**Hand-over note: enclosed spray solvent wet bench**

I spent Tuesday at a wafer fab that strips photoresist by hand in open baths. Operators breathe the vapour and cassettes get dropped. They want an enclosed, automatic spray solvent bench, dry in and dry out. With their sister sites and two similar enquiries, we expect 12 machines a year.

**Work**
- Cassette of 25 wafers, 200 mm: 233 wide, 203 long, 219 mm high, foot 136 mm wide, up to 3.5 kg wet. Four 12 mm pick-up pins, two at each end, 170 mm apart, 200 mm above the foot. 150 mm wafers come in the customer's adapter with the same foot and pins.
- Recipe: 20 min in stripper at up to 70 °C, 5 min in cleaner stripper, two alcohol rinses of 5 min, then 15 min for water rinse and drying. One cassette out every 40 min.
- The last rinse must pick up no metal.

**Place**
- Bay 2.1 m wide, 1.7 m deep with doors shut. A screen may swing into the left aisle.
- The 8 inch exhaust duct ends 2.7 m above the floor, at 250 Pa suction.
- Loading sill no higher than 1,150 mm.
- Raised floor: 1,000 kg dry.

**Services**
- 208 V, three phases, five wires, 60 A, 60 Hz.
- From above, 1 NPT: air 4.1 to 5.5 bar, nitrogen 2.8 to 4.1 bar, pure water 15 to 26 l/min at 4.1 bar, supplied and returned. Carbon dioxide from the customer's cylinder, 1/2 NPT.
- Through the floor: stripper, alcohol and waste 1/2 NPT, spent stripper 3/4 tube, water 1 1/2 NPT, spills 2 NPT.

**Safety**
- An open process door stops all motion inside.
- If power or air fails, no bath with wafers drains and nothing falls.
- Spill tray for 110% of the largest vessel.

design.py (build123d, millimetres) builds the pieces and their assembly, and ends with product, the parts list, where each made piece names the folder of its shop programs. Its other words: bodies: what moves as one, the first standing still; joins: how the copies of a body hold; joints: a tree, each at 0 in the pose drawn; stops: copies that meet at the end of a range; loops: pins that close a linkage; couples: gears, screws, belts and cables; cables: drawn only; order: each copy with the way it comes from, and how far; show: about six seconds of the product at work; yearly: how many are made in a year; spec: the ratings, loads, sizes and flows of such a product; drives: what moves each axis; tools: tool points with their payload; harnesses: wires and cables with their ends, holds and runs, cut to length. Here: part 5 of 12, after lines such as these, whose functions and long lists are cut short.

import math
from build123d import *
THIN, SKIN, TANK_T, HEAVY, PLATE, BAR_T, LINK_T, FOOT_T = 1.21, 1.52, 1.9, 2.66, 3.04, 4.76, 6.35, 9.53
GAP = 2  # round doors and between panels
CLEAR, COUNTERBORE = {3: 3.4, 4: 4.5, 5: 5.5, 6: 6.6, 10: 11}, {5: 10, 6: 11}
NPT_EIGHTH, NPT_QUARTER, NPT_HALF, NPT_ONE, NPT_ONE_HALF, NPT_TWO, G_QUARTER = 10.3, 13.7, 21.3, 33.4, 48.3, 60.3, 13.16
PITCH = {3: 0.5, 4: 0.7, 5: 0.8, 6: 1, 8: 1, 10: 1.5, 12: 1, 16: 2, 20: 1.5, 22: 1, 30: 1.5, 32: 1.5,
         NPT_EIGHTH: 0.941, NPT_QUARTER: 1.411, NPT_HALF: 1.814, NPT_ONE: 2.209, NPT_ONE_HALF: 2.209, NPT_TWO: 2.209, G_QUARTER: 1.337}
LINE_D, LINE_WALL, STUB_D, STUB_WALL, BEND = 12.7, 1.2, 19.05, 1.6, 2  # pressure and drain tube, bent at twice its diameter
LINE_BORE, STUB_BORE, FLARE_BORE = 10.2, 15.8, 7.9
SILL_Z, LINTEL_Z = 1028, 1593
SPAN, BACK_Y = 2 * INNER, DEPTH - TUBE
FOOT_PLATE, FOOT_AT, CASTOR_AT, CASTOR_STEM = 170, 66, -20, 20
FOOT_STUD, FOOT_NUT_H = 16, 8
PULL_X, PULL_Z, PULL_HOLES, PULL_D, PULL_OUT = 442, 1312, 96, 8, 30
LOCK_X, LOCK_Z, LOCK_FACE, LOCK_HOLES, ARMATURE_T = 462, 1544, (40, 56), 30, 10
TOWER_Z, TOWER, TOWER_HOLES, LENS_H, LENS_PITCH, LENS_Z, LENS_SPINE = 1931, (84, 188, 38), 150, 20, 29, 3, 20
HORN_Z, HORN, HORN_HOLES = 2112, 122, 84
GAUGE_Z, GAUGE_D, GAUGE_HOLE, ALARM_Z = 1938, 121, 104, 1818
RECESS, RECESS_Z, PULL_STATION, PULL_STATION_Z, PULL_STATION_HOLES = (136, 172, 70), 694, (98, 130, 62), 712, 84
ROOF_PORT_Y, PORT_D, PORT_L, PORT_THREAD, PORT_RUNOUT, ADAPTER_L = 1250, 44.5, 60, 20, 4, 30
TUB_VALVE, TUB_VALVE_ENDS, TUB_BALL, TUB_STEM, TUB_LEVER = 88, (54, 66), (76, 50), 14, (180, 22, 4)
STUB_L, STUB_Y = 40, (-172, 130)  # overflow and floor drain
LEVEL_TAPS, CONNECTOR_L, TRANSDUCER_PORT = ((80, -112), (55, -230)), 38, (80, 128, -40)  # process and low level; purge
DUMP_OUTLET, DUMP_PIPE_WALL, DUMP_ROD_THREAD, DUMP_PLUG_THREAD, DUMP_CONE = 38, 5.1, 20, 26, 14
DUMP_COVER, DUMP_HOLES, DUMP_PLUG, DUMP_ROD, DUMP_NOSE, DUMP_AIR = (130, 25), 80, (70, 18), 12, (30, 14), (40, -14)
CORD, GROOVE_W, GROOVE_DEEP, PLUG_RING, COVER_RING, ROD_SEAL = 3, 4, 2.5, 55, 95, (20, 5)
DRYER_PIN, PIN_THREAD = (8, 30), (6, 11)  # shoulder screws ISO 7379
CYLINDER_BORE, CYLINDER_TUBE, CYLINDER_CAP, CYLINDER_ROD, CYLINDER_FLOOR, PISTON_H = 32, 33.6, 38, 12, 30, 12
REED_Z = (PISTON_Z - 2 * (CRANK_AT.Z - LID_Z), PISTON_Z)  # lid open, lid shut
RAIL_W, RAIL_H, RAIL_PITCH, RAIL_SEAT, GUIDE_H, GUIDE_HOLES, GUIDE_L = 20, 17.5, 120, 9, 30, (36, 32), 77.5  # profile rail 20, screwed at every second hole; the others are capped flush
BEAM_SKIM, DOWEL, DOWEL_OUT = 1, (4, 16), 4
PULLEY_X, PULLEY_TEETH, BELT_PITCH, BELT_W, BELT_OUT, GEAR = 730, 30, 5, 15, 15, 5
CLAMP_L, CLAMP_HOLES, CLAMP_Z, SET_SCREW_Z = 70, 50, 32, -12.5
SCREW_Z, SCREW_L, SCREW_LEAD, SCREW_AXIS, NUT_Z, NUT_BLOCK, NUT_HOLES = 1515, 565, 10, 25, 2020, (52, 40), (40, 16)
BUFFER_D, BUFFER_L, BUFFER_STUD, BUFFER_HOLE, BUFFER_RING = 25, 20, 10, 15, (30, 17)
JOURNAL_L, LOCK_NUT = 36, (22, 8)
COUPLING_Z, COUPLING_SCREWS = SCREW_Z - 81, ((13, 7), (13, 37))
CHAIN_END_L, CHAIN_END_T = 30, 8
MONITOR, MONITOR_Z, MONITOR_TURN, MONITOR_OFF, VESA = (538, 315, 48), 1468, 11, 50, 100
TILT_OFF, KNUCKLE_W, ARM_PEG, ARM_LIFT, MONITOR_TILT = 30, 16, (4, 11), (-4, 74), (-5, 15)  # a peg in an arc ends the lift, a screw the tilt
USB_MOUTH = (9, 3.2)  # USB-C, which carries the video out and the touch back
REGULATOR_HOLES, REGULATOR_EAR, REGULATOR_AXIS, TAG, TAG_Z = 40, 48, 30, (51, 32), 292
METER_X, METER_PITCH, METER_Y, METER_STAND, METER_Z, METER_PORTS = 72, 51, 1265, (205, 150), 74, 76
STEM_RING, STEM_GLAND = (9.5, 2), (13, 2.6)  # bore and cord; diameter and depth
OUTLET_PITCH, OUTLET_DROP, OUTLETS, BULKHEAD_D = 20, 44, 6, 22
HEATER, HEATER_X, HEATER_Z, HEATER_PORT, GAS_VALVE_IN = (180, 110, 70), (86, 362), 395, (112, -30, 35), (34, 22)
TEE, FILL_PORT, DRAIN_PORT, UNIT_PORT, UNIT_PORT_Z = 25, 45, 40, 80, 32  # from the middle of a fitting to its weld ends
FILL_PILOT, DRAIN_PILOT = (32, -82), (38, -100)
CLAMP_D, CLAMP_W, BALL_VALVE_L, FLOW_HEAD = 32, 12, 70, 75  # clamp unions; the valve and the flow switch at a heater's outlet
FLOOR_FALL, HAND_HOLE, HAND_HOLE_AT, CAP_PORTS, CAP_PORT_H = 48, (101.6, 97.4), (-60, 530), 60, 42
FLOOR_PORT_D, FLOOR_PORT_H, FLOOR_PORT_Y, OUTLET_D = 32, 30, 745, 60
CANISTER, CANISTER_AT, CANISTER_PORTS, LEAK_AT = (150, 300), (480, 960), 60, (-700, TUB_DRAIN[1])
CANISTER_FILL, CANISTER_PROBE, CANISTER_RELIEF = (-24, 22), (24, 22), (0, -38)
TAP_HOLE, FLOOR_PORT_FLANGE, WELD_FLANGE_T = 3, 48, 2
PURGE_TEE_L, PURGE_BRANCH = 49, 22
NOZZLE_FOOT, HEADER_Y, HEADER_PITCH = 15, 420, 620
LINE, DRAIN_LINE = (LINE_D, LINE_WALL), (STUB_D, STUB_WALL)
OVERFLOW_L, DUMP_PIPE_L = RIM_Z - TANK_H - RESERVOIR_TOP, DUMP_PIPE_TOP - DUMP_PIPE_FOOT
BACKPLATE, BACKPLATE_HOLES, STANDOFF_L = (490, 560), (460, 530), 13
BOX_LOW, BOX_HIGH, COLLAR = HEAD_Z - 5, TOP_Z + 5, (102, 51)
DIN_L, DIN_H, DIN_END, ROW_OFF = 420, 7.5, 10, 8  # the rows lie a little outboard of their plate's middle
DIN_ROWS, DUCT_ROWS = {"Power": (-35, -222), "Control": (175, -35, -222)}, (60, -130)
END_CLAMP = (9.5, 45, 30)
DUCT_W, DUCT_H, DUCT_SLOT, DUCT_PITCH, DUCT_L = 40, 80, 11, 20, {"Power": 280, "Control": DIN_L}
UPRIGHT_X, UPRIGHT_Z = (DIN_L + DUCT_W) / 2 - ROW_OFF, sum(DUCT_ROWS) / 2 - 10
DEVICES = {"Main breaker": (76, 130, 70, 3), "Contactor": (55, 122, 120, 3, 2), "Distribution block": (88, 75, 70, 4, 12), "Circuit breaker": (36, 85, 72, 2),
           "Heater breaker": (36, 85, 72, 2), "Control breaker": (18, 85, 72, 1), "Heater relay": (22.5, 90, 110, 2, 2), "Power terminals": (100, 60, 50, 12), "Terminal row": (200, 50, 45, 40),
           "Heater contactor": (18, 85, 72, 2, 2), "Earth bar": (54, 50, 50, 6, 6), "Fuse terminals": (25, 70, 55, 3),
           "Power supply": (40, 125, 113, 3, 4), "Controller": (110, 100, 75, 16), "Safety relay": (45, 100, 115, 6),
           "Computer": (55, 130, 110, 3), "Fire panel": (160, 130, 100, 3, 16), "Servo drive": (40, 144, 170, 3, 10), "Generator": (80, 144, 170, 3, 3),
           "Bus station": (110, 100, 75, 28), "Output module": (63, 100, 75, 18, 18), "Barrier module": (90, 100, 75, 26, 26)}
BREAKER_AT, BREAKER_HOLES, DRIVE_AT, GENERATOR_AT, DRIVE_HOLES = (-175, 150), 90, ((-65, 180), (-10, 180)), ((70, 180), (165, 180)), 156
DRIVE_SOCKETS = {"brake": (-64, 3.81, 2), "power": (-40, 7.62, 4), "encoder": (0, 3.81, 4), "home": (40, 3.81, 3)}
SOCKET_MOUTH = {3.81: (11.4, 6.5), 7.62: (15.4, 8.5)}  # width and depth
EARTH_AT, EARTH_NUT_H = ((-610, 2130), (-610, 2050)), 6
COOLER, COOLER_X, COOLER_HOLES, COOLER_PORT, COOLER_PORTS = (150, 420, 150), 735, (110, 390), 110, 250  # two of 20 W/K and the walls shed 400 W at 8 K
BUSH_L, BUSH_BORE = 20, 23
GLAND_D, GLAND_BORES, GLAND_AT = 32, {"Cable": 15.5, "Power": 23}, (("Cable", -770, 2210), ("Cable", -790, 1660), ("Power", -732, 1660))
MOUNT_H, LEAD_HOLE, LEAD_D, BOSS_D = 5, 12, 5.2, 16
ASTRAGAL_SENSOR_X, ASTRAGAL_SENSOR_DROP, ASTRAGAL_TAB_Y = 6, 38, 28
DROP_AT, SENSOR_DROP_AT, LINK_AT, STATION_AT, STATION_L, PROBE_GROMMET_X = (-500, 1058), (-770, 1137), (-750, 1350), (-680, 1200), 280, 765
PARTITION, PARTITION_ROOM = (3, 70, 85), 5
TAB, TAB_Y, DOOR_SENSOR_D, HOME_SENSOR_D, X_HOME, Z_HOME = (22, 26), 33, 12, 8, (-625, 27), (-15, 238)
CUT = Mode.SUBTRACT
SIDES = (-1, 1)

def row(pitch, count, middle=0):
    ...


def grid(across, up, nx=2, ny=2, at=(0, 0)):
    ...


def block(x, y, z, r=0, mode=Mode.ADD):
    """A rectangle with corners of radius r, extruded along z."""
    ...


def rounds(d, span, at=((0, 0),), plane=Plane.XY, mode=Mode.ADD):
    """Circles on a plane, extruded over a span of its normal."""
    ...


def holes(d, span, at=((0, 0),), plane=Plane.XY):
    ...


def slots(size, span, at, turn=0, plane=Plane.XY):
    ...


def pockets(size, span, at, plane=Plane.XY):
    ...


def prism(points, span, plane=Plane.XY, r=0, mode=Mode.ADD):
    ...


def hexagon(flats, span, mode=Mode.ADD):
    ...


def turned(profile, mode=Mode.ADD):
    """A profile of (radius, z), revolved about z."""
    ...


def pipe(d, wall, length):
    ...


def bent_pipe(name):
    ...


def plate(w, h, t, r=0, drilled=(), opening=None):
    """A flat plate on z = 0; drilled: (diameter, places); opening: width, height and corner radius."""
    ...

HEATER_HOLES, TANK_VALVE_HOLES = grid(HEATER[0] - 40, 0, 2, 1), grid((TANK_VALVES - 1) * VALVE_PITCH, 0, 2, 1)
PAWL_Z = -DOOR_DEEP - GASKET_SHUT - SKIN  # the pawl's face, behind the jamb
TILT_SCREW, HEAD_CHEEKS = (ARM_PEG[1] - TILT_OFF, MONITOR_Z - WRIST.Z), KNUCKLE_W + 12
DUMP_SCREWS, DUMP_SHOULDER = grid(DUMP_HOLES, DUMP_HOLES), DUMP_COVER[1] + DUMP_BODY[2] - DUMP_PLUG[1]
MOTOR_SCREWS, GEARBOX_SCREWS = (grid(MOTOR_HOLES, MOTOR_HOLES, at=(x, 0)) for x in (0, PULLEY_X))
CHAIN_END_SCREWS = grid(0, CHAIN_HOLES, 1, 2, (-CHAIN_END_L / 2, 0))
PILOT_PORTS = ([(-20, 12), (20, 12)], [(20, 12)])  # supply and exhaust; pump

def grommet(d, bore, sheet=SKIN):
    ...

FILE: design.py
def make_overflow_hose():
    """Takes up the error between a tank and its vessel; the tank parts from it at the clamp."""
    r, neck = STUB_D / 2, OVERFLOW_L - STUB_L - CLAMP_W
    sleeve = [(r, 15), (r + 5, 15), (r + 5, 35), (r + 4, 35)]
    with BuildPart() as part:
        turned([(0, 0), (r, 0), *sleeve, *[(u, neck - z) for u, z in sleeve[::-1]], (r, OVERFLOW_L), (0, OVERFLOW_L)])
        rounds(CLAMP_D, (neck, neck + CLAMP_W))
        holes(STUB_BORE, (0, OVERFLOW_L))
    return part.part


def make_ball_valve():
    """Shuts the bath off from heater and filter; its lever is drawn open and fixed."""
    with BuildPart() as part:
        rounds(LINE_D, BALL_VALVE_L)
        block(26, 26, 30, 5)
        holes(LINE_BORE, BALL_VALVE_L)
        rounds(10, (13, 28), plane=Plane.YZ)
        block((28, 31), 14, (-10, 55))
    return part.part


def make_floor_port():
    """Its flange is welded on the tub's floor, or under the roof: a weld end of its tube's size inside, 1/2 NPT outside."""
    r, h, rim = FLOOR_PORT_D / 2, FLOOR_PORT_H, FLOOR_PORT_FLANGE / 2
    with BuildPart() as part:
        turned([(0, -h), (r - 1, -h), (r, 1 - h), (r, 0), (rim, 0), (rim, WELD_FLANGE_T), (r, WELD_FLANGE_T),
                (r, h - 24), (LINE_D / 2, h - 18), (LINE_D / 2, h), (0, h)])
        holes(LINE_BORE, 2 * h)
        holes(NPT_HALF, (-h, PORT_THREAD - h))
    return part.part


def make_tube_connector():
    """Its end is welded over a hole in a tank, a box or the riser; its ferrules grip the hose."""
    with BuildPart() as part:
        rounds(NPT_QUARTER, (0, 15))
        hexagon(14.3, (15, 20))
        rounds(11, (20, 25))
        hexagon(14.3, (25, CONNECTOR_L))
        holes(4.8, (0, CONNECTOR_L))
    return part.part


def make_purge_tee():
    """Its end is welded over the orifice in the electrical box. The purge comes in by its run; its branch leads to the switch."""
    out, branch = PURGE_TEE_L - PURGE_BRANCH, [(0, PURGE_BRANCH)]
    with BuildPart() as part:
        rounds(NPT_QUARTER, (0, 15))
        block(13, 13, (15, 29), 2)
        rounds(11, (29, 36))
        hexagon(14.3, (36, PURGE_TEE_L))
        rounds(11, (0, out), branch, Plane.XZ)
        with BuildSketch(Plane.XZ.offset(out)):
            with Locations(*branch):
                RegularPolygon(14.3 / 2, 6, major_radius=False)
        extrude(amount=-13)
        holes(4.8, (0, PURGE_TEE_L))
        holes(4.8, (0, out), branch, Plane.XZ)
    return part.part


def weld_tee():
    """The run lies along x, the branch along z."""
    with BuildPart() as part:
        block(16, 16, 16, 2)
        for d, mode in ((LINE_D, Mode.ADD), (LINE_BORE, CUT)):
            rounds(d, 2 * TEE, plane=Plane.YZ, mode=mode)
        rounds(LINE_D, (8, TEE))
        holes(LINE_BORE - 0.2, (0, TEE))
    return part.part


def make_union_tee():
    """Its branch parts at a clamp, so that a tank, a valve or the roof lifts off."""
    with BuildPart() as part:
        add(weld_tee())
        turned([(LINE_D / 2, 10), (CLAMP_D / 2, 10), (CLAMP_D / 2, 10 + CLAMP_W), (LINE_D / 2, 10 + CLAMP_W)])
    return part.part


def make_nozzle_tee():
    """Its branch blows a cone of 60 degrees; under a ceiling, its foot is welded on and takes the thrust."""
    with BuildPart() as part:
        add(weld_tee())
        block(16, 16, (-NOZZLE_FOOT, -8), 2)
        hexagon(19, (TEE - 5, TEE + 5))
        turned([(0, TEE + 5), (7, TEE + 5), (12, TEE + 22), (0, TEE + 22)])
        turned([(0, 0), (2, 0), (2, TEE + 8), (10, TEE + 22), (0, TEE + 22)], CUT)
    return part.part


def make_fire_nozzle():
    """The last of a line: its far end is capped."""
    with BuildPart() as part:
        add(make_nozzle_tee())
        rounds(LINE_D, (TEE - 3, TEE), plane=Plane.YZ)
    return part.part


def angle_valve(d, bore, port, pilot, pilot_plane):
    """Ends along z and x, each behind a clamp union; the actuator, which a spring shuts, hangs below."""
    r, (out, z) = d / 2 + 10, pilot
    with BuildPart() as part:
        turned([(0, port), (d / 2, port), (d / 2, r), (r - 3, r), (r, r - 3), (r, -r - 6), (r - 6, -r - 6), (r - 6, z + 40), (out - 10, z + 36), (out - 10, z - 10), (out - 14, z - 14), (0, z - 14)])
        rounds(d, (0, port), plane=Plane.YZ)
        for plane in (Plane.XY, Plane.YZ):
            rounds(CLAMP_D, (r + GAP, r + GAP + CLAMP_W), plane=plane)
        rounds(10, (-out, 0), [(0, z)], pilot_plane)
        holes(bore + 6, bore + 6)
        holes(bore, (0, port))
        holes(bore, (0, port), plane=Plane.YZ)
    return part.part


def make_drain_valve():
    return angle_valve(STUB_D, STUB_BORE, DRAIN_PORT, DRAIN_PILOT, Plane.XZ)


def make_fill_valve():
    return angle_valve(LINE_D, LINE_BORE, FILL_PORT, FILL_PILOT, Plane.YZ)


def make_water_valve():
    return angle_valve(LINE_D + 4, LINE_BORE, FILL_PORT, FILL_PILOT, Plane.YZ)


def make_port_adapter():
    """A pipe thread below z = 0, and a compression nut for a tube above."""
    with BuildPart() as part:
        rounds(NPT_ONE, (-14, 0))
        hexagon(35, (0, 9))
        rounds(LINE_D + 6, (9, 14))
        hexagon(21, (14, ADAPTER_L))
        holes(FLARE_BORE, (-14, ADAPTER_L))
    return part.part


# ---------------------------------------------------------------- electrical box
INBOARD = {"Power": 1, "Control": -1}


def end_holes(length):
    return grid(length - 2 * DIN_END, 0, 2, 1)


def rails_and_ducts(kind):
    """What is screwed to a backplate by its two ends: piece, length and place."""
    s = INBOARD[kind]
    return ([("Din rail", DIN_L, Pos(-s * ROW_OFF, z)) for z in DIN_ROWS[kind]]
            + [(f"{kind} duct", DUCT_L[kind], Pos(s * (UPRIGHT_X - (DUCT_W + DUCT_L[kind]) / 2), z)) for z in DUCT_ROWS]
            + [("Power duct", DUCT_L["Power"], Pos(s * UPRIGHT_X, UPRIGHT_Z) * Rot(0, 0, 90))])


def make_back_plate():
    """One pattern serves for the power side and for the control side."""
    rows = {tuple(round(v, 3) for v in (place * Pos(at)).position)[:2] for kind in DIN_ROWS for _, length, place in rails_and_ducts(kind) for at in end_holes(length)}
    return plate(*BACKPLATE, BAR_T, 6, [(CLEAR[6], grid(*BACKPLATE_HOLES)), (4, sorted(rows) + BREAKER_SCREWS + DRIVE_SCREWS)])


BREAKER_SCREWS = grid(0, BREAKER_HOLES, 1, 2, BREAKER_AT)
DRIVE_SCREWS = [p for at in DRIVE_AT + GENERATOR_AT for p in grid(0, DRIVE_HOLES, 1, 2, at)]


def make_plate_standoff():
    return pipe(20, 7, STANDOFF_L)


def top_hat(length):
    half = [(13.5, 0), (13.5, DIN_H - 1), (17.5, DIN_H - 1), (17.5, DIN_H), (12.5, DIN_H), (12.5, 1)]
    prism(half + [(-y, z) for y, z in half[::-1]], length, Plane.YZ)


def make_din_rail():
    with BuildPart() as part:
        top_hat(DIN_L)
        holes(CLEAR[4], (0, 1), end_holes(DIN_L))
    return part.part


def make_end_clamp():
    """Its captive screw draws it tight on the rail, so that a heavy device can't creep along it."""
    w, h, deep = END_CLAMP
    with BuildPart() as part:
        block(w, h, (-5, deep))
        chamfer(part.edges().filter_by(Axis.X).group_by(Axis.Z)[-1], 8)
        block(w, 35, (-1, 0), mode=CUT)
        block(w, 30, (-5, -1), mode=CUT)
        holes(6, (deep - 8, deep))
        block(6, 1, (deep - 9.5, deep - 8), mode=CUT)
    return part.part


def make_station_rail():
    with BuildPart() as part:
        top_hat(STATION_L)
    return part.part


def duct_slots(kind, middle=0):
    return row(DUCT_PITCH, DUCT_L[kind] // DUCT_PITCH - 1, middle)


def wire_duct(kind, crossings=()):
    """With its cover on; the fingers are broken out where another duct meets it."""
    with BuildPart() as part:
        block(DUCT_L[kind], DUCT_W, (0, DUCT_H))
        block(DUCT_L[kind], DUCT_W - 4, (2, DUCT_H - 2), mode=CUT)
        pockets((DUCT_SLOT, DUCT_H - 10), DUCT_W, [(x, DUCT_H / 2 + 2) for x in duct_slots(kind)], Plane.XZ)
        for x in crossings:
            block(tuple(row(DUCT_W - 4, 2, x)), DUCT_W, (7, DUCT_H - 2), mode=CUT)
        holes(CLEAR[4], (0, 2), end_holes(DUCT_L[kind]))
        holes(10, (DUCT_H - 2, DUCT_H), end_holes(DUCT_L[kind]))
    return part.part


def make_power_duct():
    """It also stands upright at the inner edge of each backplate."""
    return wire_duct("Power", [z - UPRIGHT_Z for z in DUCT_ROWS])


def make_control_duct():
    return wire_duct("Control")


def terminal_tiers(device):
    """Each tier of a device's terminals: how far from its back the wires enter, their pitch and their number."""
    w, _, deep, *counts = DEVICES[device]
    return [(min(0.55 * deep, 55) / (1 + 1.5 * k), w / count, count) for k, count in enumerate(counts)]


def wire_entries(device, edges=SIDES):
    h = DEVICES[device][1]
    for z, pitch, count in terminal_tiers(device):
        for s in edges:
            pockets([min(0.6 * pitch, 7)] * 2, (-s * h / 2, s * (8 - h / 2)), grid(pitch, 0, count, 1, (0, z)), Plane.XZ)


def din_device(device, edges=SIDES):
    """Clipped on a 35 mm rail whose face lies on z = 0, with terminals at its lower and upper edge."""
    w, h, deep, poles = DEVICES[device][:4]
    block(w, h, (-5, 0.7 * deep))
    block(w, 0.55 * h, (0, deep - 5))
    block(w, 35, (-1, 0), mode=CUT)
    block(w, 34, (-5, -1), mode=CUT)
    wire_entries(device, edges)
    clamps = (0.7 * deep - 3, 0.7 * deep), [p for s in edges for p in grid(w / poles, 0, poles, 1, (0, s * (h / 2 - 5)))]
    holes(6, *clamps) if w / poles > 10 else pockets((0.5 * w / poles, 3), *clamps)  # screws, or the pushers of spring clamps


def plain_device(device, edges=SIDES):
    with BuildPart() as part:
        din_device(device, edges)
    return part.part


def face_of(device):
    return DEVICES[device][2] - 5


def breaker(device):
    with BuildPart() as part:
        din_device(device)
        block(DEVICES[device][0] - 4, (0, 9), (face_of(device), face_of(device) + 9), 2)
    return part.part


def make_circuit_breaker():
    return breaker("Circuit breaker")


def make_heater_breaker():
    return breaker("Heater breaker")


def make_control_breaker():
    return breaker("Control breaker")


def make_contactor():
    return plain_device("Contactor")


def make_heater_contactor():
    return plain_device("Heater contactor")


def make_earth_bar():
    return plain_device("Earth bar", [1])


def make_fuse_terminals():
    return plain_device("Fuse terminals")


def make_distribution_block():
    return plain_device("Distribution block", [1])


def make_power_supply():
    return plain_device("Power supply", [-1])


def make_fire_panel():
    return plain_device("Fire panel")


NETWORK_PORTS, COMPUTER_PORTS, STATION_PORT = ((-40, -12), (-12, 12)), ((-12, 15), (12, -15)), (40, 18)


def network_socket(at, z):
    block(tuple(row(12, 2, at[0])), (at[1] - 7, at[1] + 2.5), (z - 14, z), mode=CUT)


def make_controller():
    with BuildPart() as part:
        din_device("Controller")
        for at in NETWORK_PORTS:
            network_socket(at, face_of("Controller"))
    return part.part


def make_computer():
    face = face_of("Computer")
    with BuildPart() as part:
        din_device("Computer", [-1])
        slots(USB_MOUTH, (face - 10, face), COMPUTER_PORTS[:1])
        network_socket(COMPUTER_PORTS[1], face)
    return part.part


def make_safety_relay():
    return plain_device("Safety relay")


def make_heater_relay():
    return plain_device("Heater relay", [1])


def make_bus_station():
    (x, z), top = STATION_PORT, DEVICES["Bus station"][1] / 2
    with BuildPart() as part:
        din_device("Bus station")
        block((x - 6, x + 6), (top - 14, top), (z - 7, z + 2.5), mode=CUT)
    return part.part


def make_output_module():
    return plain_device("Output module", [-1])


def make_barrier_module():
    """Its partition puts over 50 mm of path between its lower, intrinsically safe terminals and the bus station's (IEC 60079-14, NEC 504)."""
    (w, h), (t, below, deep) = DEVICES["Barrier module"][:2], PARTITION
    with BuildPart() as part:
        block((-w / 2 - t, -w / 2), (-h / 2 - below, h / 2), (1 - DIN_H, deep))
        block(2 * w, 35.5, (-DIN_H, 0), mode=CUT)
        din_device("Barrier module")
    return part.part

def terminal_row(device):
    """The panel's wires come from above, those of the machine from the front."""
    w, _, _, ways = DEVICES[device]
    with BuildPart() as part:
        din_device(device, [1])
        pockets([0.6 * w / ways] * 2, (face_of(device) - 8, face_of(device)), grid(w / ways, 0, ways, 1))
    return part.part


def make_terminal_row():
    return terminal_row("Terminal row")


def make_power_terminals():
    return terminal_row("Power terminals")


def make_main_breaker():
    w, h, deep, poles = DEVICES["Main breaker"]
    with BuildPart() as part:
        block(w, h, (0, deep), 2)
        block(14, 26, (deep, deep + 22), 3)
        holes(CLEAR[4], (0, deep), grid(0, BREAKER_HOLES, 1, 2))
        holes(9, (6, deep), grid(0, BREAKER_HOLES, 1, 2))
        holes(10, (deep - 20, deep), grid(w / poles, h - 16, poles, 2))
        wire_entries("Main breaker")
    return part.part


def book_case(device):
    """A case that hangs on its narrow back, with terminals below and vents above."""
    w, h, deep = DEVICES[device][:3]
    block(w, DRIVE_HOLES + 12, (0, 4))
    block(w, h, (4, deep))
    slots((w - 14, 4), (-h / 2, 3 - h / 2), grid(0, 12, 1, 10, (0, deep / 2)), plane=Plane.XZ)
    holes(CLEAR[4], (0, 4), grid(0, DRIVE_HOLES, 1, 2))
    wire_entries(device, [-1])


def make_servo_drive():
    deep = DEVICES["Servo drive"][2]
    with BuildPart() as part:
        book_case("Servo drive")
        for y, pitch, pins in DRIVE_SOCKETS.values():
            w, sunk = SOCKET_MOUTH[pitch]
            pockets((w, (pins - 1) * pitch + 5.4), (deep - sunk, deep), [(0, y)])
            rounds(1, (deep - sunk, deep), grid(0, pitch, 1, pins, (0, y)))
    return part.part


COAX_PORT = (20, -45, DEVICES["Generator"][2])


def make_generator():
    with BuildPart() as part:
        book_case("Generator")
        holes(18, (COAX_PORT[2] - 12, COAX_PORT[2]), [COAX_PORT[:2]])
        rounds(9.6, (COAX_PORT[2] - 12, COAX_PORT[2]), [COAX_PORT[:2]])  # BNC
        block(56, (20, 50), (COAX_PORT[2] - 1, COAX_PORT[2]), 2, CUT)  # display
    return part.part


COOLER_LEAD = (0, 0, -8)


def make_box_cooler():
    """Heat pipes through a tight wall: one fan turns the box's nitrogen over their one end, the other blows the air of the robot's room
    over the other. Its gasketed face lies on z = 0."""
    w, h, deep = COOLER
    with BuildPart() as part:
        block(w, h, (0, deep), 4)
        holes(COOLER_PORT, (0, 25), grid(0, COOLER_PORTS, 1, 2))
        holes(6, (0, 14), grid(*COOLER_HOLES))
        rounds(BOSS_D, (COOLER_LEAD[2], 0))
        slots((COOLER_PORT, 6), (deep - 10, deep), [at for y in row(COOLER_PORTS, 2) for at in grid(0, 12, 1, 9, (0, y))])
    return part.part


def cable_gland(kind):
    d, bore = GLAND_D, GLAND_BORES[kind]
    with BuildPart() as part:
        turned([(0, -9), (d / 2, -9), (d / 2, 0), (d / 2 + 0.5, 0), (d / 2 + 0.5, 25), (d / 2 - 2.5, 30), (0, 30)])
        for span in ((0, 5), (12, 23)):
            hexagon(d + 4, span)
        holes(bore, (-9, 30))
    return part.part


def make_gland_nut():
    with BuildPart() as part:
        hexagon(GLAND_D + 7, (-6, 0))
        holes(GLAND_D, (-6, 0))
    return part.part


def make_cable_gland():
    return cable_gland("Cable")


def make_power_gland():
    return cable_gland("Power")


def make_lead_grommet():
    return grommet(LEAD_HOLE, 6, TANK_T)


def make_supply_bush():
    """Screws into the conduit's hub from inside the box, and keeps the supply wires off its edges."""
    bore, r = BUSH_BORE / 2, NPT_ONE / 2
    with BuildPart() as part:
        rounds(NPT_ONE, (-BUSH_L, 0))
        hexagon(38, (0, 5))
        turned([(0, -BUSH_L), (bore, -BUSH_L), (bore, 0), (r - 1, 5), (0, 5)], CUT)
    return part.part


def make_earth_nut():
    with BuildPart() as part:
        turned([(0, 0), (7, 0), (7, 1), (4.9, 2), (0, 2)])
        hexagon(10, (0, EARTH_NUT_H))
        holes(6, (0, EARTH_NUT_H))
    return part.part


def make_cable_bar():
    """Runs from end to end of the electrical box, or from liner to liner; the cables are tied along it."""
    return pipe(*LINE, SPAN - 2 * SKIN)


def make_side_bar():
    return bent_pipe("Side bar")


def make_roll_conduit():
    return pipe(*DRAIN_LINE, BOX_LOW - SILL_Z)


def make_sensor_tab():
    return plate(*TAB, BAR_T, drilled=[(DOOR_SENSOR_D, [(0, 0)])])


def make_astragal_tab():
    """Hangs from the lintel, and holds a sensor behind the left service door's astragal."""
    with BuildPart() as part:
        block(TAB[1], (-TAB[1] / 2, ASTRAGAL_SENSOR_DROP), (0, BAR_T))
        holes(DOOR_SENSOR_D, (0, BAR_T))
    return part.part


def proximity_sensor(d, reach, length):
    """Its lock nut bears on z = 0; it looks down."""
    with BuildPart() as part:
        rounds(d, (-reach, length - reach))
        hexagon(d + 5, (0, 4))
    return part.part


DOOR_SENSOR, HOME_SENSOR = (DOOR_SENSOR_D, 9, 40), (HOME_SENSOR_D, 19, 30)


def make_door_sensor():
    return proximity_sensor(*DOOR_SENSOR)


def make_home_sensor():
    return proximity_sensor(*HOME_SENSOR)


def make_end_resistor():
    with BuildPart() as part:
        block(40, 14, (0, 12), 2)
    return part.part


REED_LEAD = (CYLINDER_CAP / 2 + 3, 0, REED_Z[0] - 10)


def make_reed_switch():
    """Its clips snap round a lid's cylinder, the lower one against the end cap. The lower contact tells that the lid is open, the upper that it is shut."""
    span = (REED_LEAD[2], REED_Z[1] + 10)
    with BuildPart() as part:
        for z in REED_Z:
            rounds(CYLINDER_TUBE + 2, tuple(row(9, 2, z)))
        block((CYLINDER_TUBE / 2 - 0.25, CYLINDER_CAP / 2 + 6), 9, span, 1)
        holes(CYLINDER_TUBE, span)
        holes(CYLINDER_CAP + 0.5, (span[0], REED_Z[0] - 4.5))
        block((-CYLINDER_CAP / 2, 0), CYLINDER_TUBE - 1, span, mode=CUT)
    return part.part


def make_tie_mount():
    """The bundle lies along x."""
    with BuildPart() as part:
        block(25, 16, (0, 1.5), 2)
        block(12, 8, (1.5, MOUNT_H))
        block(6, 8, (1.5, MOUNT_H - 1.5), mode=CUT)
    return part.part


# ---------------------------------------------------------------- standard fasteners
def shank(d, length):
    return [(d / 2, 0.12 * d - length), (0.38 * d, -length), (0, -length)]


def make_cap_screw(d, length):
    head, key = {4: (7, 3), 5: (8.5, 4), 6: (10, 5), 10: (16, 8)}[d]
    with BuildPart() as part:
        turned([(0, d), (head / 2 - 0.4, d), (head / 2, 0.9 * d), (head / 2, 0), (d / 2, 0), *shank(d, length)])
        hexagon(key, (0.45 * d, d), CUT)
    return part.part


def cross_recess(d, top):
    for plane in (Plane.XZ, Plane.YZ):
        prism([(-0.6 * d, top), (-0.15 * d, top - 0.5 * d), (0.15 * d, top - 0.5 * d), (0.6 * d, top)], 0.25 * d, plane, mode=CUT)


def make_pan_screw(d, length):
    with BuildPart() as part:
        turned([(0, 0.775 * d), (0.6 * d, 0.775 * d), (d, 0.35 * d), (d, 0), (d / 2, 0), *shank(d, length)])
        cross_recess(d, 0.775 * d)
    return part.part


def make_sunk_screw(d, length):
    with BuildPart() as part:
        turned([(0, 0), (1.12 * d, 0), (d / 2, -0.62 * d), *shank(d, length)])
        cross_recess(d, 0) if d < 4 else hexagon(0.6 * d, (-0.45 * d, 0), CUT)
    return part.part


def make_set_screw():
    with BuildPart() as part:
        turned([(0, 0), (2, 0), *shank(4, 8)])
        hexagon(2, (-3, 0), CUT)
    return part.part


def make_flange_screw(d, length):
    with BuildPart() as part:
        turned([(0, 3.3), (2.8, 3.3), (5, 1.2), (6.8, 1.2), (6.8, 0), (d / 2, 0), *shank(d, length)])
        hexagon(4, (0.8, 3.3), CUT)
    return part.part


def make_dowel():
    with BuildPart() as part:
        rounds(DOWEL[0], (0, DOWEL[1]))
        chamfer(part.edges().filter_by(GeomType.CIRCLE), 0.4)
    return part.part


def make_clinch_nut():
    with BuildPart() as part:
        turned([(2, -0.9), (2.7, -0.9), (2.7, 0), (3.95, 0), (3.95, 2), (2, 2)])
    return part.part


# ---------------------------------------------------------------- what the pieces are
PIECES = {}
BRUSHED, POLISHED, BLACK, WHITE, NATURAL = "brushed stainless steel", "polished stainless steel", "black plastic", "white plastic", "#ebe6d6 plastic"
RED, YELLOW, GREY = "#c0201a plastic", "#f0d020 plastic", "#9a9da0 plastic"


def made(material, finish, names):
    for name in names.split(", "):
        PIECES[name] = {"folder": name.lower().replace(" ", "_"), "material": material, "finish": finish}


def bought(sold_as, *parts):
    """One unit as it is sold; each part: name, material, finish, grams, and its threads."""
    for name, material, finish, grams, *threads in parts:
        PIECES[name] = {"bought": sold_as, "material": material, "finish": finish, "grams": grams}
        if threads:
            PIECES[name]["threads"] = sum(threads, [])


def thread(d, start, end, at=((0, 0),), male=False, pitch=None, plane=Plane.XY):
    pitch = pitch or PITCH[d]
    return [{"male": male, "d": d, "pitch": pitch, "from": list(plane.from_local_coords((x, y, start))), "to": list(plane.from_local_coords((x, y, end)))} for x, y in at]


SS, SS316, ALU = "stainless steel 304", "stainless steel 316L", "aluminium 6061-T6"
made(SS, BRUSHED, "Cross rail, Bay rail, Side rail, Front leg, Rear post, Rear mullion, Front rail, Rail cap, Right door post, Left door post, Mullion, "
     "Head post, Head jamb, Head mullion, Deck rail, Rail hanger, Robot post, Robot beam, Foot plate")
made(SS, BRUSHED, "Lower side panel, Middle side panel, Upper side panel, Socket side panel, Roof, Roof frame, Rear frame, Rear cover, Tub, Tub end, Liner, Process wall, Exhaust hood, "
     "Bay wall, Exhaust riser, Tube chase, Bay lip, Electrical box, Electrical box end, Socket box end, Plate standoff, Pump shelf, Gun bracket, Cylinder bracket")
made(SS, BRUSHED, "Head cover, Cover strip, Lifting loop, Damper boss, Damper shaft, Damper blade, Damper tab, Damper sector, Canister ring, Hinge bar")
made(SS316, "stainless steel", "Fire main, Room fire pipe, Box fire pipe, Fire pipe")
made(SS316, "stainless steel", "Suction pipe, Discharge pipe, Link pipe, Feed pipe, Canister pipe, Drain pipe, Spent pipe, Stripper pipe, Alcohol pipe, "
     "Waste pipe, Floor port, Roof port, Water outlet")
made(SS316, BRUSHED, "Deck, Reservoir wrap, Reservoir end, Reservoir top, Waste wrap, Waste top")
made(SS, BRUSHED, "Front roll, Roll box, Roll cover, Start cover, Roll backing, Corner panel, Corner cover, Corner backing, Centre panel, Recess box, "
     "Base panel, Front flap, Bay flap, Left fascia, Right fascia")
made(SS, BRUSHED, "Right upper door, Left upper door, Unloading door, Loading door, Right service door, Left service door, Astragal, Upper jamb, "
     "Load jamb, Service jamb, Lock bracket, Arm flange, Robot arm, Robot mast, Mast foot, Chain tray, Chain bracket")
made(SS316, POLISHED, "Tank wrap, Tank front, Tank side, Tank weir, Tank flange, Spray bar, Left spray bar, Tank stub, Cassette seat, Tank lid, Apron lid, Lid arm, "
     "Lid shaft, Lid crank, Load seat, Fork yoke, Fork hook")
made("PVDF", NATURAL, "Dryer side, Dryer end, Dryer floor, Launder cover, Launder wall, Launder floor, Nest plate, Nest rib, Nest blade, Dryer lid, "
     "Dryer manifold, Dryer lid arm, Lid block, Dryer lid block, Dump body, Dump cover, Dump plug, Dump pipe, Launder pipe")
made("PVC", WHITE, "Regulator panel, Dryer panel, Bay tray, Meter stand, Level bar, Throttle plate, Purge manifold")
made(ALU, "aluminium", "Robot bed, Robot column, Robot slide, Nut block, Motor plate")
made("aluminium 5052-H32", "aluminium", "Back plate")
made("acrylic", BLACK, "Power legend, Ready legend, Alarm legend, Start legend, Gauge legend, Tag, Level legend, Throttle legend")
made("acrylic", RED, "Door sign")
made("acrylic", WHITE, "Fire sign")
made("foam", "black rubber", "Upper gasket, Load gasket, Service gasket, Fascia gasket, Chase seal")
made("soda-lime glass", "clear", "Window")
made(SS, "stainless steel", "Socket collar, Cable bar, Side bar, Roll conduit, Roll box end, Sensor tab, Stop post, Idler bush, Stay lug")
made(SS, BRUSHED, "Astragal tab, Detector bracket, Slot guard, Roof hatch, Drip strip, Lock strike, Fascia jamb, Flap stiffener, Grip holder")
made(SS316, "stainless steel", "Header bend")
made("PVDF", NATURAL, "Seat riser, Weir chute, Gas bar, Dryer crank")
made(SS, BRUSHED, "Dryer ledge, Dryer bracket, Process ceiling")
for name, d in (("Roof port", NPT_ONE), ("Water outlet", NPT_ONE_HALF)):
    PIECES[name]["threads"] = [thread(d, s * PORT_L / 2, s * (PORT_L / 2 - PORT_THREAD))[0] for s in SIDES]
for name, planned in (("Plate standoff", thread(6, 0, STANDOFF_L)), ("Floor port", thread(NPT_HALF, -FLOOR_PORT_H, 15 - FLOOR_PORT_H)),
                      ("Dump pipe", thread(NPT_ONE_HALF, 0, PORT_THREAD, male=True))):
    PIECES[name]["threads"] = planned

BARREL = thread(22, 0, -18, male=True)
bought("stainless machine foot, stud M16 x 100, base 80 with an anchor lug, 800 kg", ("Levelling foot", SS, "stainless steel", 350, thread(16, 35, 135, male=True)))
bought("low swivel castor 63, nylon wheel, stem M16, 300 kg", ("Castor", SS, "stainless steel", 480, thread(FOOT_STUD, 0, CASTOR_STEM, male=True)))
bought("surface hinge 52 x 48, black", ("Hinge base", "zinc", "black paint", 48), ("Hinge leaf", "zinc", "black paint", 42))
bought("piano hinge 27 x 0.9, 440 long, stainless, to weld", ("Flap hinge base", SS, "stainless steel", 60), ("Flap hinge leaf", SS, "stainless steel", 52))
bought("flush slide latch 21 x 45, sprung, stainless, to weld", ("Slide latch case", SS, "chrome", 40), ("Slide latch bolt", SS, "chrome", 30))
bought("quarter-turn latch 56 with wing, chrome", ("Latch cup", "zinc", "chrome", 75, BARREL), ("Latch wing", "zinc", "chrome", 45, thread(4, PAWL_Z - 2.8, PAWL_Z + 8)))
bought("latch cam 33 long, square 8", ("Latch pawl", SS, "stainless steel", 20))
bought("wing screw M6 x 10, DIN 316, stainless", ("Wing screw", SS, "stainless steel", 14, thread(6, 0, -10, male=True)))
bought("panel nut M22 x 1", ("Panel nut", SS, "stainless steel", 10, thread(22, 0, -5)))
bought("wire pull 8 x 96, stainless", ("Door pull", SS, "chrome", 55, thread(4, 0, 10, grid(0, PULL_HOLES, 1, 2))))
bought("magnetic guard lock with coded sensor and its coded armature, 500 N, 24 V 5 W", ("Door lock", SS, GREY, 320, thread(4, -25, -15, grid(0, LOCK_HOLES, 1, 2))),
       ("Lock armature", "stainless steel 430", "stainless steel", 150))
bought("manual agent release station, dual action, 24 V", ("Pull station", "PC", RED, 420, thread(4, 0, 10, grid(0, PULL_STATION_HOLES, 1, 2))), ("Pull station handle", "PC", BLACK, 35))
bought("push button, signal lamp or two-position key selector operator M22, lit 24 V", ("Ready bezel", "PA6", BLACK, 14, BARREL), ("Ready lens", "PC", WHITE, 8),
       ("Alarm lens", "PC", RED, 8), ("Mode key", "PC", "chrome", 8))
bought("stop and emergency stop operator M22, mushroom 40, twist release", ("Stop bezel", "PA6", "aluminium", 14, BARREL), ("Stop head", "PC", YELLOW, 8), ("Emergency head", "PC", RED, 8))
bought("flush push button operator M30, amber lens, lit 24 V", ("Start bezel", "PA6", "aluminium", 16, thread(30, 0, -18, male=True)), ("Start lens", "PC", "#f0a030 plastic", 5))
bought("contact block with ring nut M30, 24 V 3 A", ("Start contact block", "PA6", BLACK, 38, thread(30, 0, -18)))
bought("twin push button 22 mm, on and off, 1 NO 1 NC", ("Power switch", "PA6", GREY, 25, BARREL))
bought("panel buzzer 22 mm, 24 V 0.5 W", ("Buzzer", "ABS", BLACK, 20, BARREL))
bought("contact block with ring nut M22, 24 V 3 A", ("Contact block", "PA6", BLACK, 33, thread(22, 0, -18)))
bought("shroud 49 for a mushroom button", ("Stop collar", "PA6", YELLOW, 9))
bought("guard for an emergency off button, SEMI S2", ("Emergency guard", "PA6", YELLOW, 22))
bought("wall signal tower, 4 tiers, 24 V 4 W", ("Tower body", "ABS", "#c8c8c4 plastic", 380, thread(4, 0, 10, grid(0, TOWER_HOLES, 1, 2))), ("Tower lens", "PC", "#7d7d78 plastic", 15))
bought("fire horn with strobe, 24 V 3 W", ("Horn", "ABS", RED, 330, thread(4, 0, 10, grid(HORN_HOLES, HORN_HOLES))), ("Strobe lens", "PC", WHITE, 30))
bought("differential pressure gauge with two switches, 0 to 500 Pa, 24 V", ("Exhaust gauge", "aluminium A380", "#55575a paint", 720, thread(GAUGE_HOLE, 0, -60, male=True, pitch=2)),
       ("Gauge dial", ALU, "white paint", 20), ("Gauge glass", "acrylic", "clear", 18))
bought("gauge mounting ring M104 x 2", ("Gauge ring", ALU, "aluminium", 80, thread(GAUGE_HOLE, 0, -10, pitch=2)))
bought("wall monitor arm with a gas spring lift and friction pivots, VESA 100, 3 to 11 kg", ("Arm mount", "aluminium A380", "black paint", 330),
       ("Lower arm", "aluminium A380", "aluminium", 520), ("Arm elbow", "aluminium A380", "black paint", 200), ("Upper arm", "aluminium A380", "aluminium", 420),
       ("Arm link", "steel DC01", "black paint", 150), ("Arm wrist", "aluminium A380", "black paint", 130),
       ("Arm knuckle", "aluminium A380", "black paint", 80, thread(ARM_PEG[0], KNUCKLE_W / 2, -KNUCKLE_W / 2, [TILT_SCREW], plane=Plane.YZ)), ("Arm head", "aluminium A380", "black paint", 150))
bought("touch monitor 24 inch, picture and touch by USB-C, VESA 100, 24 V 20 W", ("Monitor", "ABS", BLACK, 3300, thread(4, 0, 10, grid(VESA, VESA))))
bought("sealed USB-C feed-through for a 22 mm hole", ("Video socket", "PA6", BLACK, 14, BARREL))
bought("sealed M12 feed-through, 8 poles, for a 22 mm hole, 24 V 2 A", ("Power socket", "PA6", BLACK, 14, BARREL))
bought("three-position enabling grip switch, two channels, IEC 60947-5-8, sealed, 24 V", ("Enabling grip", "PA6", YELLOW, 204))
bought("bonded ultrasonic transducer 40 kHz, 500 W, purged", ("Ultrasonic transducer", SS316, "stainless steel", 4500))
bought("bonded megasonic transducer 950 kHz, 600 W, purged", ("Megasonic transducer", SS316, "stainless steel", 3200))
bought("flat spray nozzle 1/8 NPT, PVDF", ("Nozzle", "PVDF", NATURAL, 6, thread(NPT_EIGHTH, 0, -7, male=True)))
bought("angle ball valve 2 inch, weld inlet and 2 NPT outlet, 316L and PTFE, long stem, latching lever",
       ("Tub valve", SS316, "stainless steel", 2600, thread(NPT_TWO, TUB_VALVE_ENDS[1], TUB_VALVE_ENDS[1] - PORT_THREAD, plane=Plane.YZ)),
       ("Tub valve lever", SS316, "stainless steel", 900))
bought("round air cylinder 32 x 100 with rod clevis, magnetic piston, 482 N at 6 bar", ("Cylinder barrel", SS, "stainless steel", 340), ("Cylinder rod", SS, "chrome", 280))
bought("shoulder screw 8 x 30, M6, ISO 7379, stainless", ("Hinge pin", SS, "stainless steel", 19, thread(PIN_THREAD[0], -DRYER_PIN[1], -DRYER_PIN[1] - PIN_THREAD[1], male=True)))
bought("clevis pin 8 x 23 with groove, stainless", ("Clevis pin", SS, "stainless steel", 11))
bought("spray gun with recoil hose, PFA", ("Spray gun", "PFA", NATURAL, 130), ("Gun hose", "PFA", NATURAL, 45))
bought("bulkhead fitting M22, 1/4 tube, PFA", ("Gun fitting", "PFA", WHITE, 34, thread(22, 0, -16, male=True)))
bought("infrared flame detector, 24 V 1 W", ("Flame detector", "PP", WHITE, 250))
bought("profile rail 20, cut to length, with two carriages, 17.8 kN", ("X rail", "bearing steel", "ground steel", 3270), ("Z rail", "bearing steel", "ground steel", 1415),
       ("Guide carriage", "bearing steel", "ground steel", 300, thread(5, GUIDE_H, GUIDE_H - 6, grid(*GUIDE_HOLES))))
bought("polyurethane buffer 25 x 20, stud M6, 10 J", ("Buffer", "rubber PU", "black rubber", 18, thread(6, 0, -BUFFER_STUD, male=True)))
bought("polyurethane stop ring for a ball screw of 16, 30 x 17 x 20, 90 Shore A", ("Buffer ring", "rubber PU", "black rubber", 12))
bought("precision lock nut M12 x 1, 22 x 8, radial screws", ("Lock nut", "steel C45", "blackened steel", 15, thread(12, 0, LOCK_NUT[1])))
bought("sealed servo motor, flange 60, keyed shaft, 230 V 400 W, 3000 rpm", ("X motor", "aluminium and steel", "black paint", 1050), ("X motor shaft", "steel C45", "steel", 160))
bought("sealed servo motor with brake, flange 60, plain shaft, 230 V 400 W, 3000 rpm", ("Z motor", "aluminium and steel", "black paint", 1357), ("Z motor shaft", "steel C45", "steel", 203))
bought("planetary gearbox with keyed input, flange 60, 5:1, 55 N m", ("Gearbox", "aluminium and steel", "aluminium", 1014, thread(5, 0, -12, MOTOR_SCREWS), thread(5, -78, -66, MOTOR_SCREWS)),
       ("Gearbox output", "steel C45", "steel", 110), ("Gearbox input", "steel C45", "steel", 78))
bought("timing pulley HTD 5M, 30 teeth, 15 mm belt, bore 16, keyway", ("Drive pulley", ALU, "aluminium", 90, thread(4, 16.5, 8, [(0, SET_SCREW_Z)], plane=Plane.XZ)))
bought("toothed idler HTD 5M, 30 teeth, on ball bearings and a stud M10", ("Idler axle", "steel C45", "steel", 70, thread(10, -BELT_OUT, -BELT_OUT - 15, male=True)), ("Idler pulley", ALU, "aluminium", 95))
bought("timing belt round-tooth 5 mm, 15 wide, endless, 3070 long, 614 teeth", ("Belt", "rubber", "black rubber", 156))
bought("belt clamp HTD 5M, 15 wide", ("Belt clamp", ALU, "aluminium", 95, thread(5, GUIDE_H - BELT_OUT, GUIDE_H - BELT_OUT - 12, grid(CLAMP_HOLES, 0, 2, 1, (0, CLAMP_Z)))))
bought("ball screw and nut 16 x 10, thread 565 long, 10.8 kN",
       ("Ball screw", "bearing steel", "bright steel", 860, thread(16, 0, SCREW_L, male=True, pitch=SCREW_LEAD), thread(12, -JOURNAL_L, 14 - JOURNAL_L, male=True)),
       ("Ball nut", "bearing steel", "grey steel", 241, thread(16, -10, 47, pitch=SCREW_LEAD)))
bought("bearing block BK12 with two angular contact bearings", ("Fixed support", "steel C45", "blackened steel", 400))
bought("bearing block BF12 with a floating ball bearing", ("Free support", "steel C45", "blackened steel", 278))
bought("bellows coupling 10 N m, 40 x 44, bores 14 and 10", ("Coupling", ALU, "aluminium", 94, thread(4, -0.75, -12, COUPLING_SCREWS, plane=Plane.YZ)))
bought("drag chain with split cross bars, 18 x 37 inside, R 48, travel 1400", ("Drag chain", "PA6-GF30", BLACK, 380),
       ("Chain end", "PA6-GF30", BLACK, 25, thread(4, CHAIN_END_T, 0.5, CHAIN_END_SCREWS)))
bought("open-sided process cassette with pick-up pins, for 25 wafers of 200 mm, PFA", ("Cassette", "PFA", NATURAL, 1150))
bought("silicon wafer 200 mm", ("Wafer", "silicon", "#4a4f5c paint", 53))
bought("air regulator 1/4 with bracket, 0.5 to 8.5 bar", ("Regulator", "aluminium A380", "#c9c9c4 paint", 190, thread(NPT_EIGHTH, REGULATOR_AXIS + 20, REGULATOR_AXIS + 10),
       *[thread(NPT_QUARTER, s * 20, s * 10, [(0, REGULATOR_AXIS)], plane=Plane.YZ) for s in SIDES]))
bought("elbow fitting 1/4 NPT, 1/4 tube, PVDF", ("Elbow fitting", "PVDF", WHITE, 15, thread(NPT_QUARTER, 0, -8, male=True)))
bought("back entry gauge 42, 0 to 10 bar, 1/8", ("Air gauge", "steel DC01", "black paint", 55, thread(NPT_EIGHTH, 0, -8, male=True)), ("Air gauge dial", ALU, "white paint", 3))
bought("digital pressure switch, 0 to 10 bar on a 1/8 thread or low range on a foot, 24 V",
       ("Pressure switch", "ABS", WHITE, 44, thread(NPT_EIGHTH, 0, -8, male=True)), ("Purge switch", "ABS", WHITE, 59), ("Pressure display", "PC", BLACK, 1))
bought("float flowmeter with needle valve, 100 SCFH air", ("Flowmeter", "PC", "clear", 105, thread(4, 0, 7, grid(0, METER_PORTS / 2, 1, 2))), ("Flowmeter knob", "ABS", BLACK, 8))
bought("solenoid valve 3/2 on a sub-plate 1/4, closed at rest, 24 V 1 W", ("Pilot valve", "aluminium A380", "#d8d8d2 paint", 260,
       *[thread(NPT_QUARTER, s * 23, s * 13, ports, plane=Plane.YZ) for s, ports in zip(SIDES, PILOT_PORTS)]))
bought("bubbler level switch, 2 to 50 mbar, 24 V", ("Level switch", "PC", BLACK, 25))
bought("two in-line speed controllers 4 mm on a holder", ("Throttle pair", "PBT-GF30", "#d8d8d2 plastic", 25))
bought("four solenoid valves 5/3, closed centre, on a manifold, 4 mm push-in, 24 V 1 W each", ("Lid valves", "aluminium A380", "#d8d8d2 paint", 540))
bought("three solenoid valves 5/2 and one 5/3, closed centre, on a manifold with two pressure zones and exhaust throttles, 4 mm push-in, 24 V 1 W each", ("Dryer valves", "aluminium A380", "#d8d8d2 paint", 540))
bought("nine solenoid valves 3/2 on a manifold, 4 mm swivel elbows, 24 V 1 W each", ("Tank valves", "aluminium A380", "#d8d8d2 paint", 1090, thread(4, 0, 10, TANK_VALVE_HOLES)))
bought("bulkhead distributor, 1/2 tube to six 1/4 tubes, PP", ("Gas distributor", "PP", WHITE, 95, thread(BULKHEAD_D, 0, ADAPTER_L, male=True)))
bought("soft-start and exhaust valve 3/2, swivel nut M22 and 1/2 flare, vents at rest, 24 V 2 W", ("Exhaust valve", "aluminium A380", "#d8d8d2 paint", 320, thread(BULKHEAD_D, -10, 0)))
bought("rail of eight tees with orifices 0.1 mm, for 1/4 tube", ("Restrictor rail", "PSU", "#e0b070 plastic", 22))
bought("solenoid valve 2/2 with a needle, 1/4 NPT, stainless, closed at rest, 24 V 4 W", ("Gas valve", SS316, "stainless steel", 190, thread(NPT_QUARTER, 0, -8, male=True)))
bought("open grommet for a 22 mm hole in sheet of 1.5 to 2 mm", ("Hose grommet", "rubber EPDM", "black rubber", 3))
bought("open grommet for a 35 mm hole in 1.5 mm sheet", ("Trunk grommet", "rubber EPDM", "black rubber", 5))
bought("open grommet for a 12 mm hole in sheet of 1.5 to 2 mm", ("Lead grommet", "rubber EPDM", "black rubber", 1))
for kind, bore in GLAND_BORES.items():
    bought(f"gland M{GLAND_D} x 1.5 with an insert for several cables, {bore} across", (f"{kind} gland", "PA6", GREY, 28, thread(GLAND_D, 0, -9, male=True)))
bought(f"gland lock nut M{GLAND_D} x 1.5", ("Gland nut", "PA6", GREY, 3, thread(GLAND_D, 0, -6)))
bought("bonded tie mount 25 x 16", ("Tie mount", "PA6", WHITE, 1))
bought("in-line nitrogen heater 208 V 500 W with thermostat and thermal fuse", ("Heater", SS, "black paint", 1950, thread(4, 0, 10, HEATER_HOLES),
       *[thread(NPT_QUARTER, s * HEATER_PORT[0], s * (HEATER_PORT[0] - 10), [HEATER_PORT[1:]], plane=Plane.YZ) for s in SIDES]))
bought("flameproof circulation heater 208 V 3000 W with thermostat and thermal fuse, flow and limit switch, clamp unions", ("Bath heater", SS316, "stainless steel", 4400))
bought("air diaphragm pump 1/2, stainless and PTFE, earthed, 20 l/min, clamp unions", ("Pump", SS316, "stainless steel", 6500))
bought("cartridge filter 10 inch in a stainless housing, 0.2 um, clamp unions", ("Filter", SS316, "stainless steel", 3000))
bought("angle valve 3/4 tube, clamp unions, 316L and PTFE, air to open", ("Drain valve", SS316, "stainless steel", 850))
bought("angle valve 1/2 tube, clamp unions, 316L and PTFE, air to open", ("Fill valve", SS316, "stainless steel", 570))
bought("angle valve with a stroke limiter, unions with weld spigots, PVDF and PTFE, air to open", ("Water valve", "PVDF", NATURAL, 170))
bought("loop manifold with a weld spigot, two 1/2 and two 1/4 flare ends, PVDF", ("Water manifold", "PVDF", NATURAL, 150))
bought("pipe weld connector, 1/4 tube with ferrules, 316L", ("Tube connector", SS316, "stainless steel", 38))
bought("pipe weld run tee, 1/4 tube with ferrules, 316L", ("Purge tee", SS316, "stainless steel", 62))
bought("butt weld tee 1/2 tube with a clamp union on its branch, 316L", ("Union tee", SS316, POLISHED, 100))
bought("corrugated metal hose 3/4, 250 long, braided, weld ends and a clamp union, 316L", ("Overflow hose", SS316, "stainless steel", 280))
bought("ball valve 1/2 tube, weld ends, 316L and PTFE", ("Ball valve", SS316, "stainless steel", 190))
bought("male connector 1 NPT, 1/2 flare, PFA", ("Port adapter", "PFA", WHITE, 55, thread(NPT_ONE, 0, -14, male=True)))
bought("carbon dioxide nozzle in a butt weld tee, 1/2 tube, 316L", ("Nozzle tee", SS316, "stainless steel", 80))
bought("carbon dioxide nozzle in a capped butt weld tee, 1/2 tube, 316L", ("Fire nozzle", SS316, "stainless steel", 82))
bought("single-acting valve cylinder 50 x 25, stainless, nose M30 x 1.5, extended by its spring with 400 N, retracted by air from 3 bar",
       ("Dump cylinder", SS, "stainless steel", 820, thread(DUMP_NOSE[0], 0, DUMP_NOSE[1] - 3, male=True)),
       ("Dump rod", SS316, "chrome", 240, thread(10, DUMP_SHOULDER, DUMP_SHOULDER + DUMP_ROD_THREAD, male=True)))
bought("bellows coupling 1 1/2 inch, PVDF, with a weld spigot, and a lined cuff with a hose clip", ("Dump bellows", "PVDF", NATURAL, 170))
bought("rod seal 12 x 20 x 5, u-cup, EPDM", ("Rod seal", "rubber EPDM", "black rubber", 1))
bought("pressure canister 4 l with dip tube, fill stub and a relief valve at 1 bar, 316L, 9 bar",
       ("Canister", SS316, "stainless steel", 2400, thread(G_QUARTER, CANISTER[1] - 12, CANISTER[1] - 26, [CANISTER_PROBE])))
bought("level probe with two switch points and a Pt100, stem 210, G 1/4, intrinsically safe, 24 V", ("Bath probe", SS316, "stainless steel", 160, thread(G_QUARTER, 0, -11, male=True)))
bought("weld ferrule 4 inch with a two-port cap G 1/4, PTFE gasket and clamp, 316L",
       ("Hand hole", SS316, POLISHED, 850, thread(G_QUARTER, CAP_PORT_H, CAP_PORT_H - 14, [(0, CAP_PORTS / 2)])))
bought("flexible thermocouple wire 1.6 x 510, sealed in PFA", ("Dryer probe", "PFA", "#4a3020 plastic", 4))
bought("probe holder 1/8 NPT for 1.6 mm, PVDF", ("Probe holder", "PVDF", NATURAL, 5, thread(NPT_EIGHTH, 0, -7, male=True)))
bought("optical leak sensor on a weighted foot, PFA, intrinsically safe, 24 V", ("Leak sensor", "PFA", WHITE, 40))
for name, bore, cord in (("Plug ring", PLUG_RING, CORD), ("Cover ring", COVER_RING, CORD), ("Stem ring", *STEM_RING)):
    PIECES[name] = {"bought": f"ORING {bore}x{cord}", "material": "rubber EPDM"}
bought("top-hat rail 35 x 7.5, 420 long", ("Din rail", "steel DC01", "zinc steel", 140))
bought("screw-down end clamp for a 35 mm rail", ("End clamp", "PA6", GREY, 14))
bought("top-hat rail 35 x 7.5, 280 long, stainless", ("Station rail", SS, "stainless steel", 105))
for kind, length in DUCT_L.items():
    bought(f"slotted wire duct with cover, 40 x 80, {length} long", (f"{kind} duct", "PVC", GREY, length // 2))
bought("moulded-case breaker 3-pole 60 A 25 kA, lockable", ("Main breaker", "PA6-GF30", BLACK, 656))
bought("servo drive 0.4 kW, 230 V, 2.8 A, with safe torque off and safely limited speed and torque, 40 x 168 x 170", ("Servo drive", "PC-ABS", "#3a3c40 plastic", 1000))
bought("power supply in a metal case, for a 35 mm rail, 100 to 240 V in, 24 V 120 W", ("Power supply", ALU, "aluminium", 432))
bought("ultrasonic generator module 40 kHz, 208 V 500 W", ("Ultrasonic generator", ALU, "aluminium", 2100))
bought("megasonic generator module 950 kHz, 208 V 600 W", ("Megasonic generator", ALU, "aluminium", 2400))
for name, sold_as, finish, grams in (
        ("Circuit breaker", "rail circuit breaker 2-pole, 10 A", WHITE, 230), ("Heater breaker", "rail circuit breaker 2-pole, 20 A", WHITE, 230),
        ("Control breaker", "rail circuit breaker 1-pole, 6 A", WHITE, 115),
        ("Contactor", "contactor 3-pole 65 A, twin terminals, coil 24 V", GREY, 860), ("Distribution block", "rail distribution block 4-pole 100 A", GREY, 300),
        ("Heater relay", "solid state relay 240 V 25 A on a heat sink", BLACK, 260),
        ("Heater contactor", "rail contactor 2-pole 25 A, coil 24 V", WHITE, 130), ("Earth bar", "earthing block for a 35 mm rail, 12 clamps 10 mm2", "#58a030 plastic", 150),
        ("Fuse terminals", "three rail fuse terminals with fuses 5 x 20, 3.15 A", GREY, 60),
        ("Controller", "PLC CPU, 14 in, 10 out, two network ports, 110 wide, 24 V", GREY, 415),
        ("Safety relay", "safety relay, two channels, 24 V", YELLOW, 290), ("Computer", "fanless computer for a 35 mm rail, 24 V 25 W", BLACK, 800),
        ("Fire panel", "agent release controller with charger and standby battery, for a 35 mm rail, 120 V 40 W", RED, 1900),
        ("Terminal row", "40 rail terminals 2.5 mm2 with bridges", GREY, 295), ("Power terminals", "12 rail terminals 6 mm2, four of them earthing", GREY, 210),
        ("Bus station", "remote input station with a network port, 16 in, 24 V", GREY, 330), ("Output module", "output module for the PLC or its remote station, 32 out, 24 V", GREY, 190),
        ("Barrier module", "intrinsically safe input module for the remote station, 24 switches and 3 temperatures, two hard-wired trip relays, with its partition plate, 24 V", "#3a6ec0 plastic", 340)):
    bought(sold_as, (name, "PA6", finish, grams))
bought("closed-loop heat pipe cabinet cooler with gasket, 20 W/K, IP65, two brushless fans, 24 V 12 W", ("Box cooler", ALU, "aluminium", 3600, thread(6, 0, 14, grid(*COOLER_HOLES))))

bought("insulating bushed nipple 1 NPT", ("Supply bush", "PA6", BLACK, 14, thread(NPT_ONE, -SKIN, -BUSH_L, male=True)))
bought("serrated flange nut M6, DIN 6923, stainless", ("Earth nut", SS, "stainless steel", 3, thread(6, 0, EARTH_NUT_H)))
for name, sold_as, (d, reach, _), grams in (("Door sensor", "fail-safe inductive sensor M12 x 1 with lock nut, 24 V", DOOR_SENSOR, 30),
                                            ("Home sensor", "inductive sensor M8 x 1 with lock nut, factor 1, range 2 mm on all metals, 24 V", HOME_SENSOR, 11)):
    bought(sold_as, (name, SS, "chrome", grams, thread(d, 0, -reach, male=True)))
bought("potted end-of-line resistor for a heat cable, 10 kohm", ("End resistor", "PBT-GF30", RED, 10))
bought("twin reed switch with spring clips for a round cylinder of 32 x 100, contacts set 99 apart, 24 V", ("Reed switch", "PA6", BLACK, 16))
for name, standard in (("Clinch nut", "CLINCH M4"), ("E clip", "DIN6799 6"), ("Dowel", f"ISO2338 {DOWEL[0]}x{DOWEL[1]}"), ("Set screw", "ISO4026 M4x8"), ("Foot nut", f"ISO4035 M{FOOT_STUD}")):
    PIECES[name] = {"bought": standard, "finish": "stainless steel"}
for name, word in (("Belt", "flexible"), ("Dryer probe", "flexible"), ("Cassette", "prop"), ("Wafer", "prop")):
    PIECES[name][word] = True

# ---------------------------------------------------------------- where each copy goes, in the order of assembly
AT, BODIES, JOINS, JOINTS, STOPS, LOOPS, DRIVES = {}, {"frame": []}, [], [], [], [], []
ENTRY = []
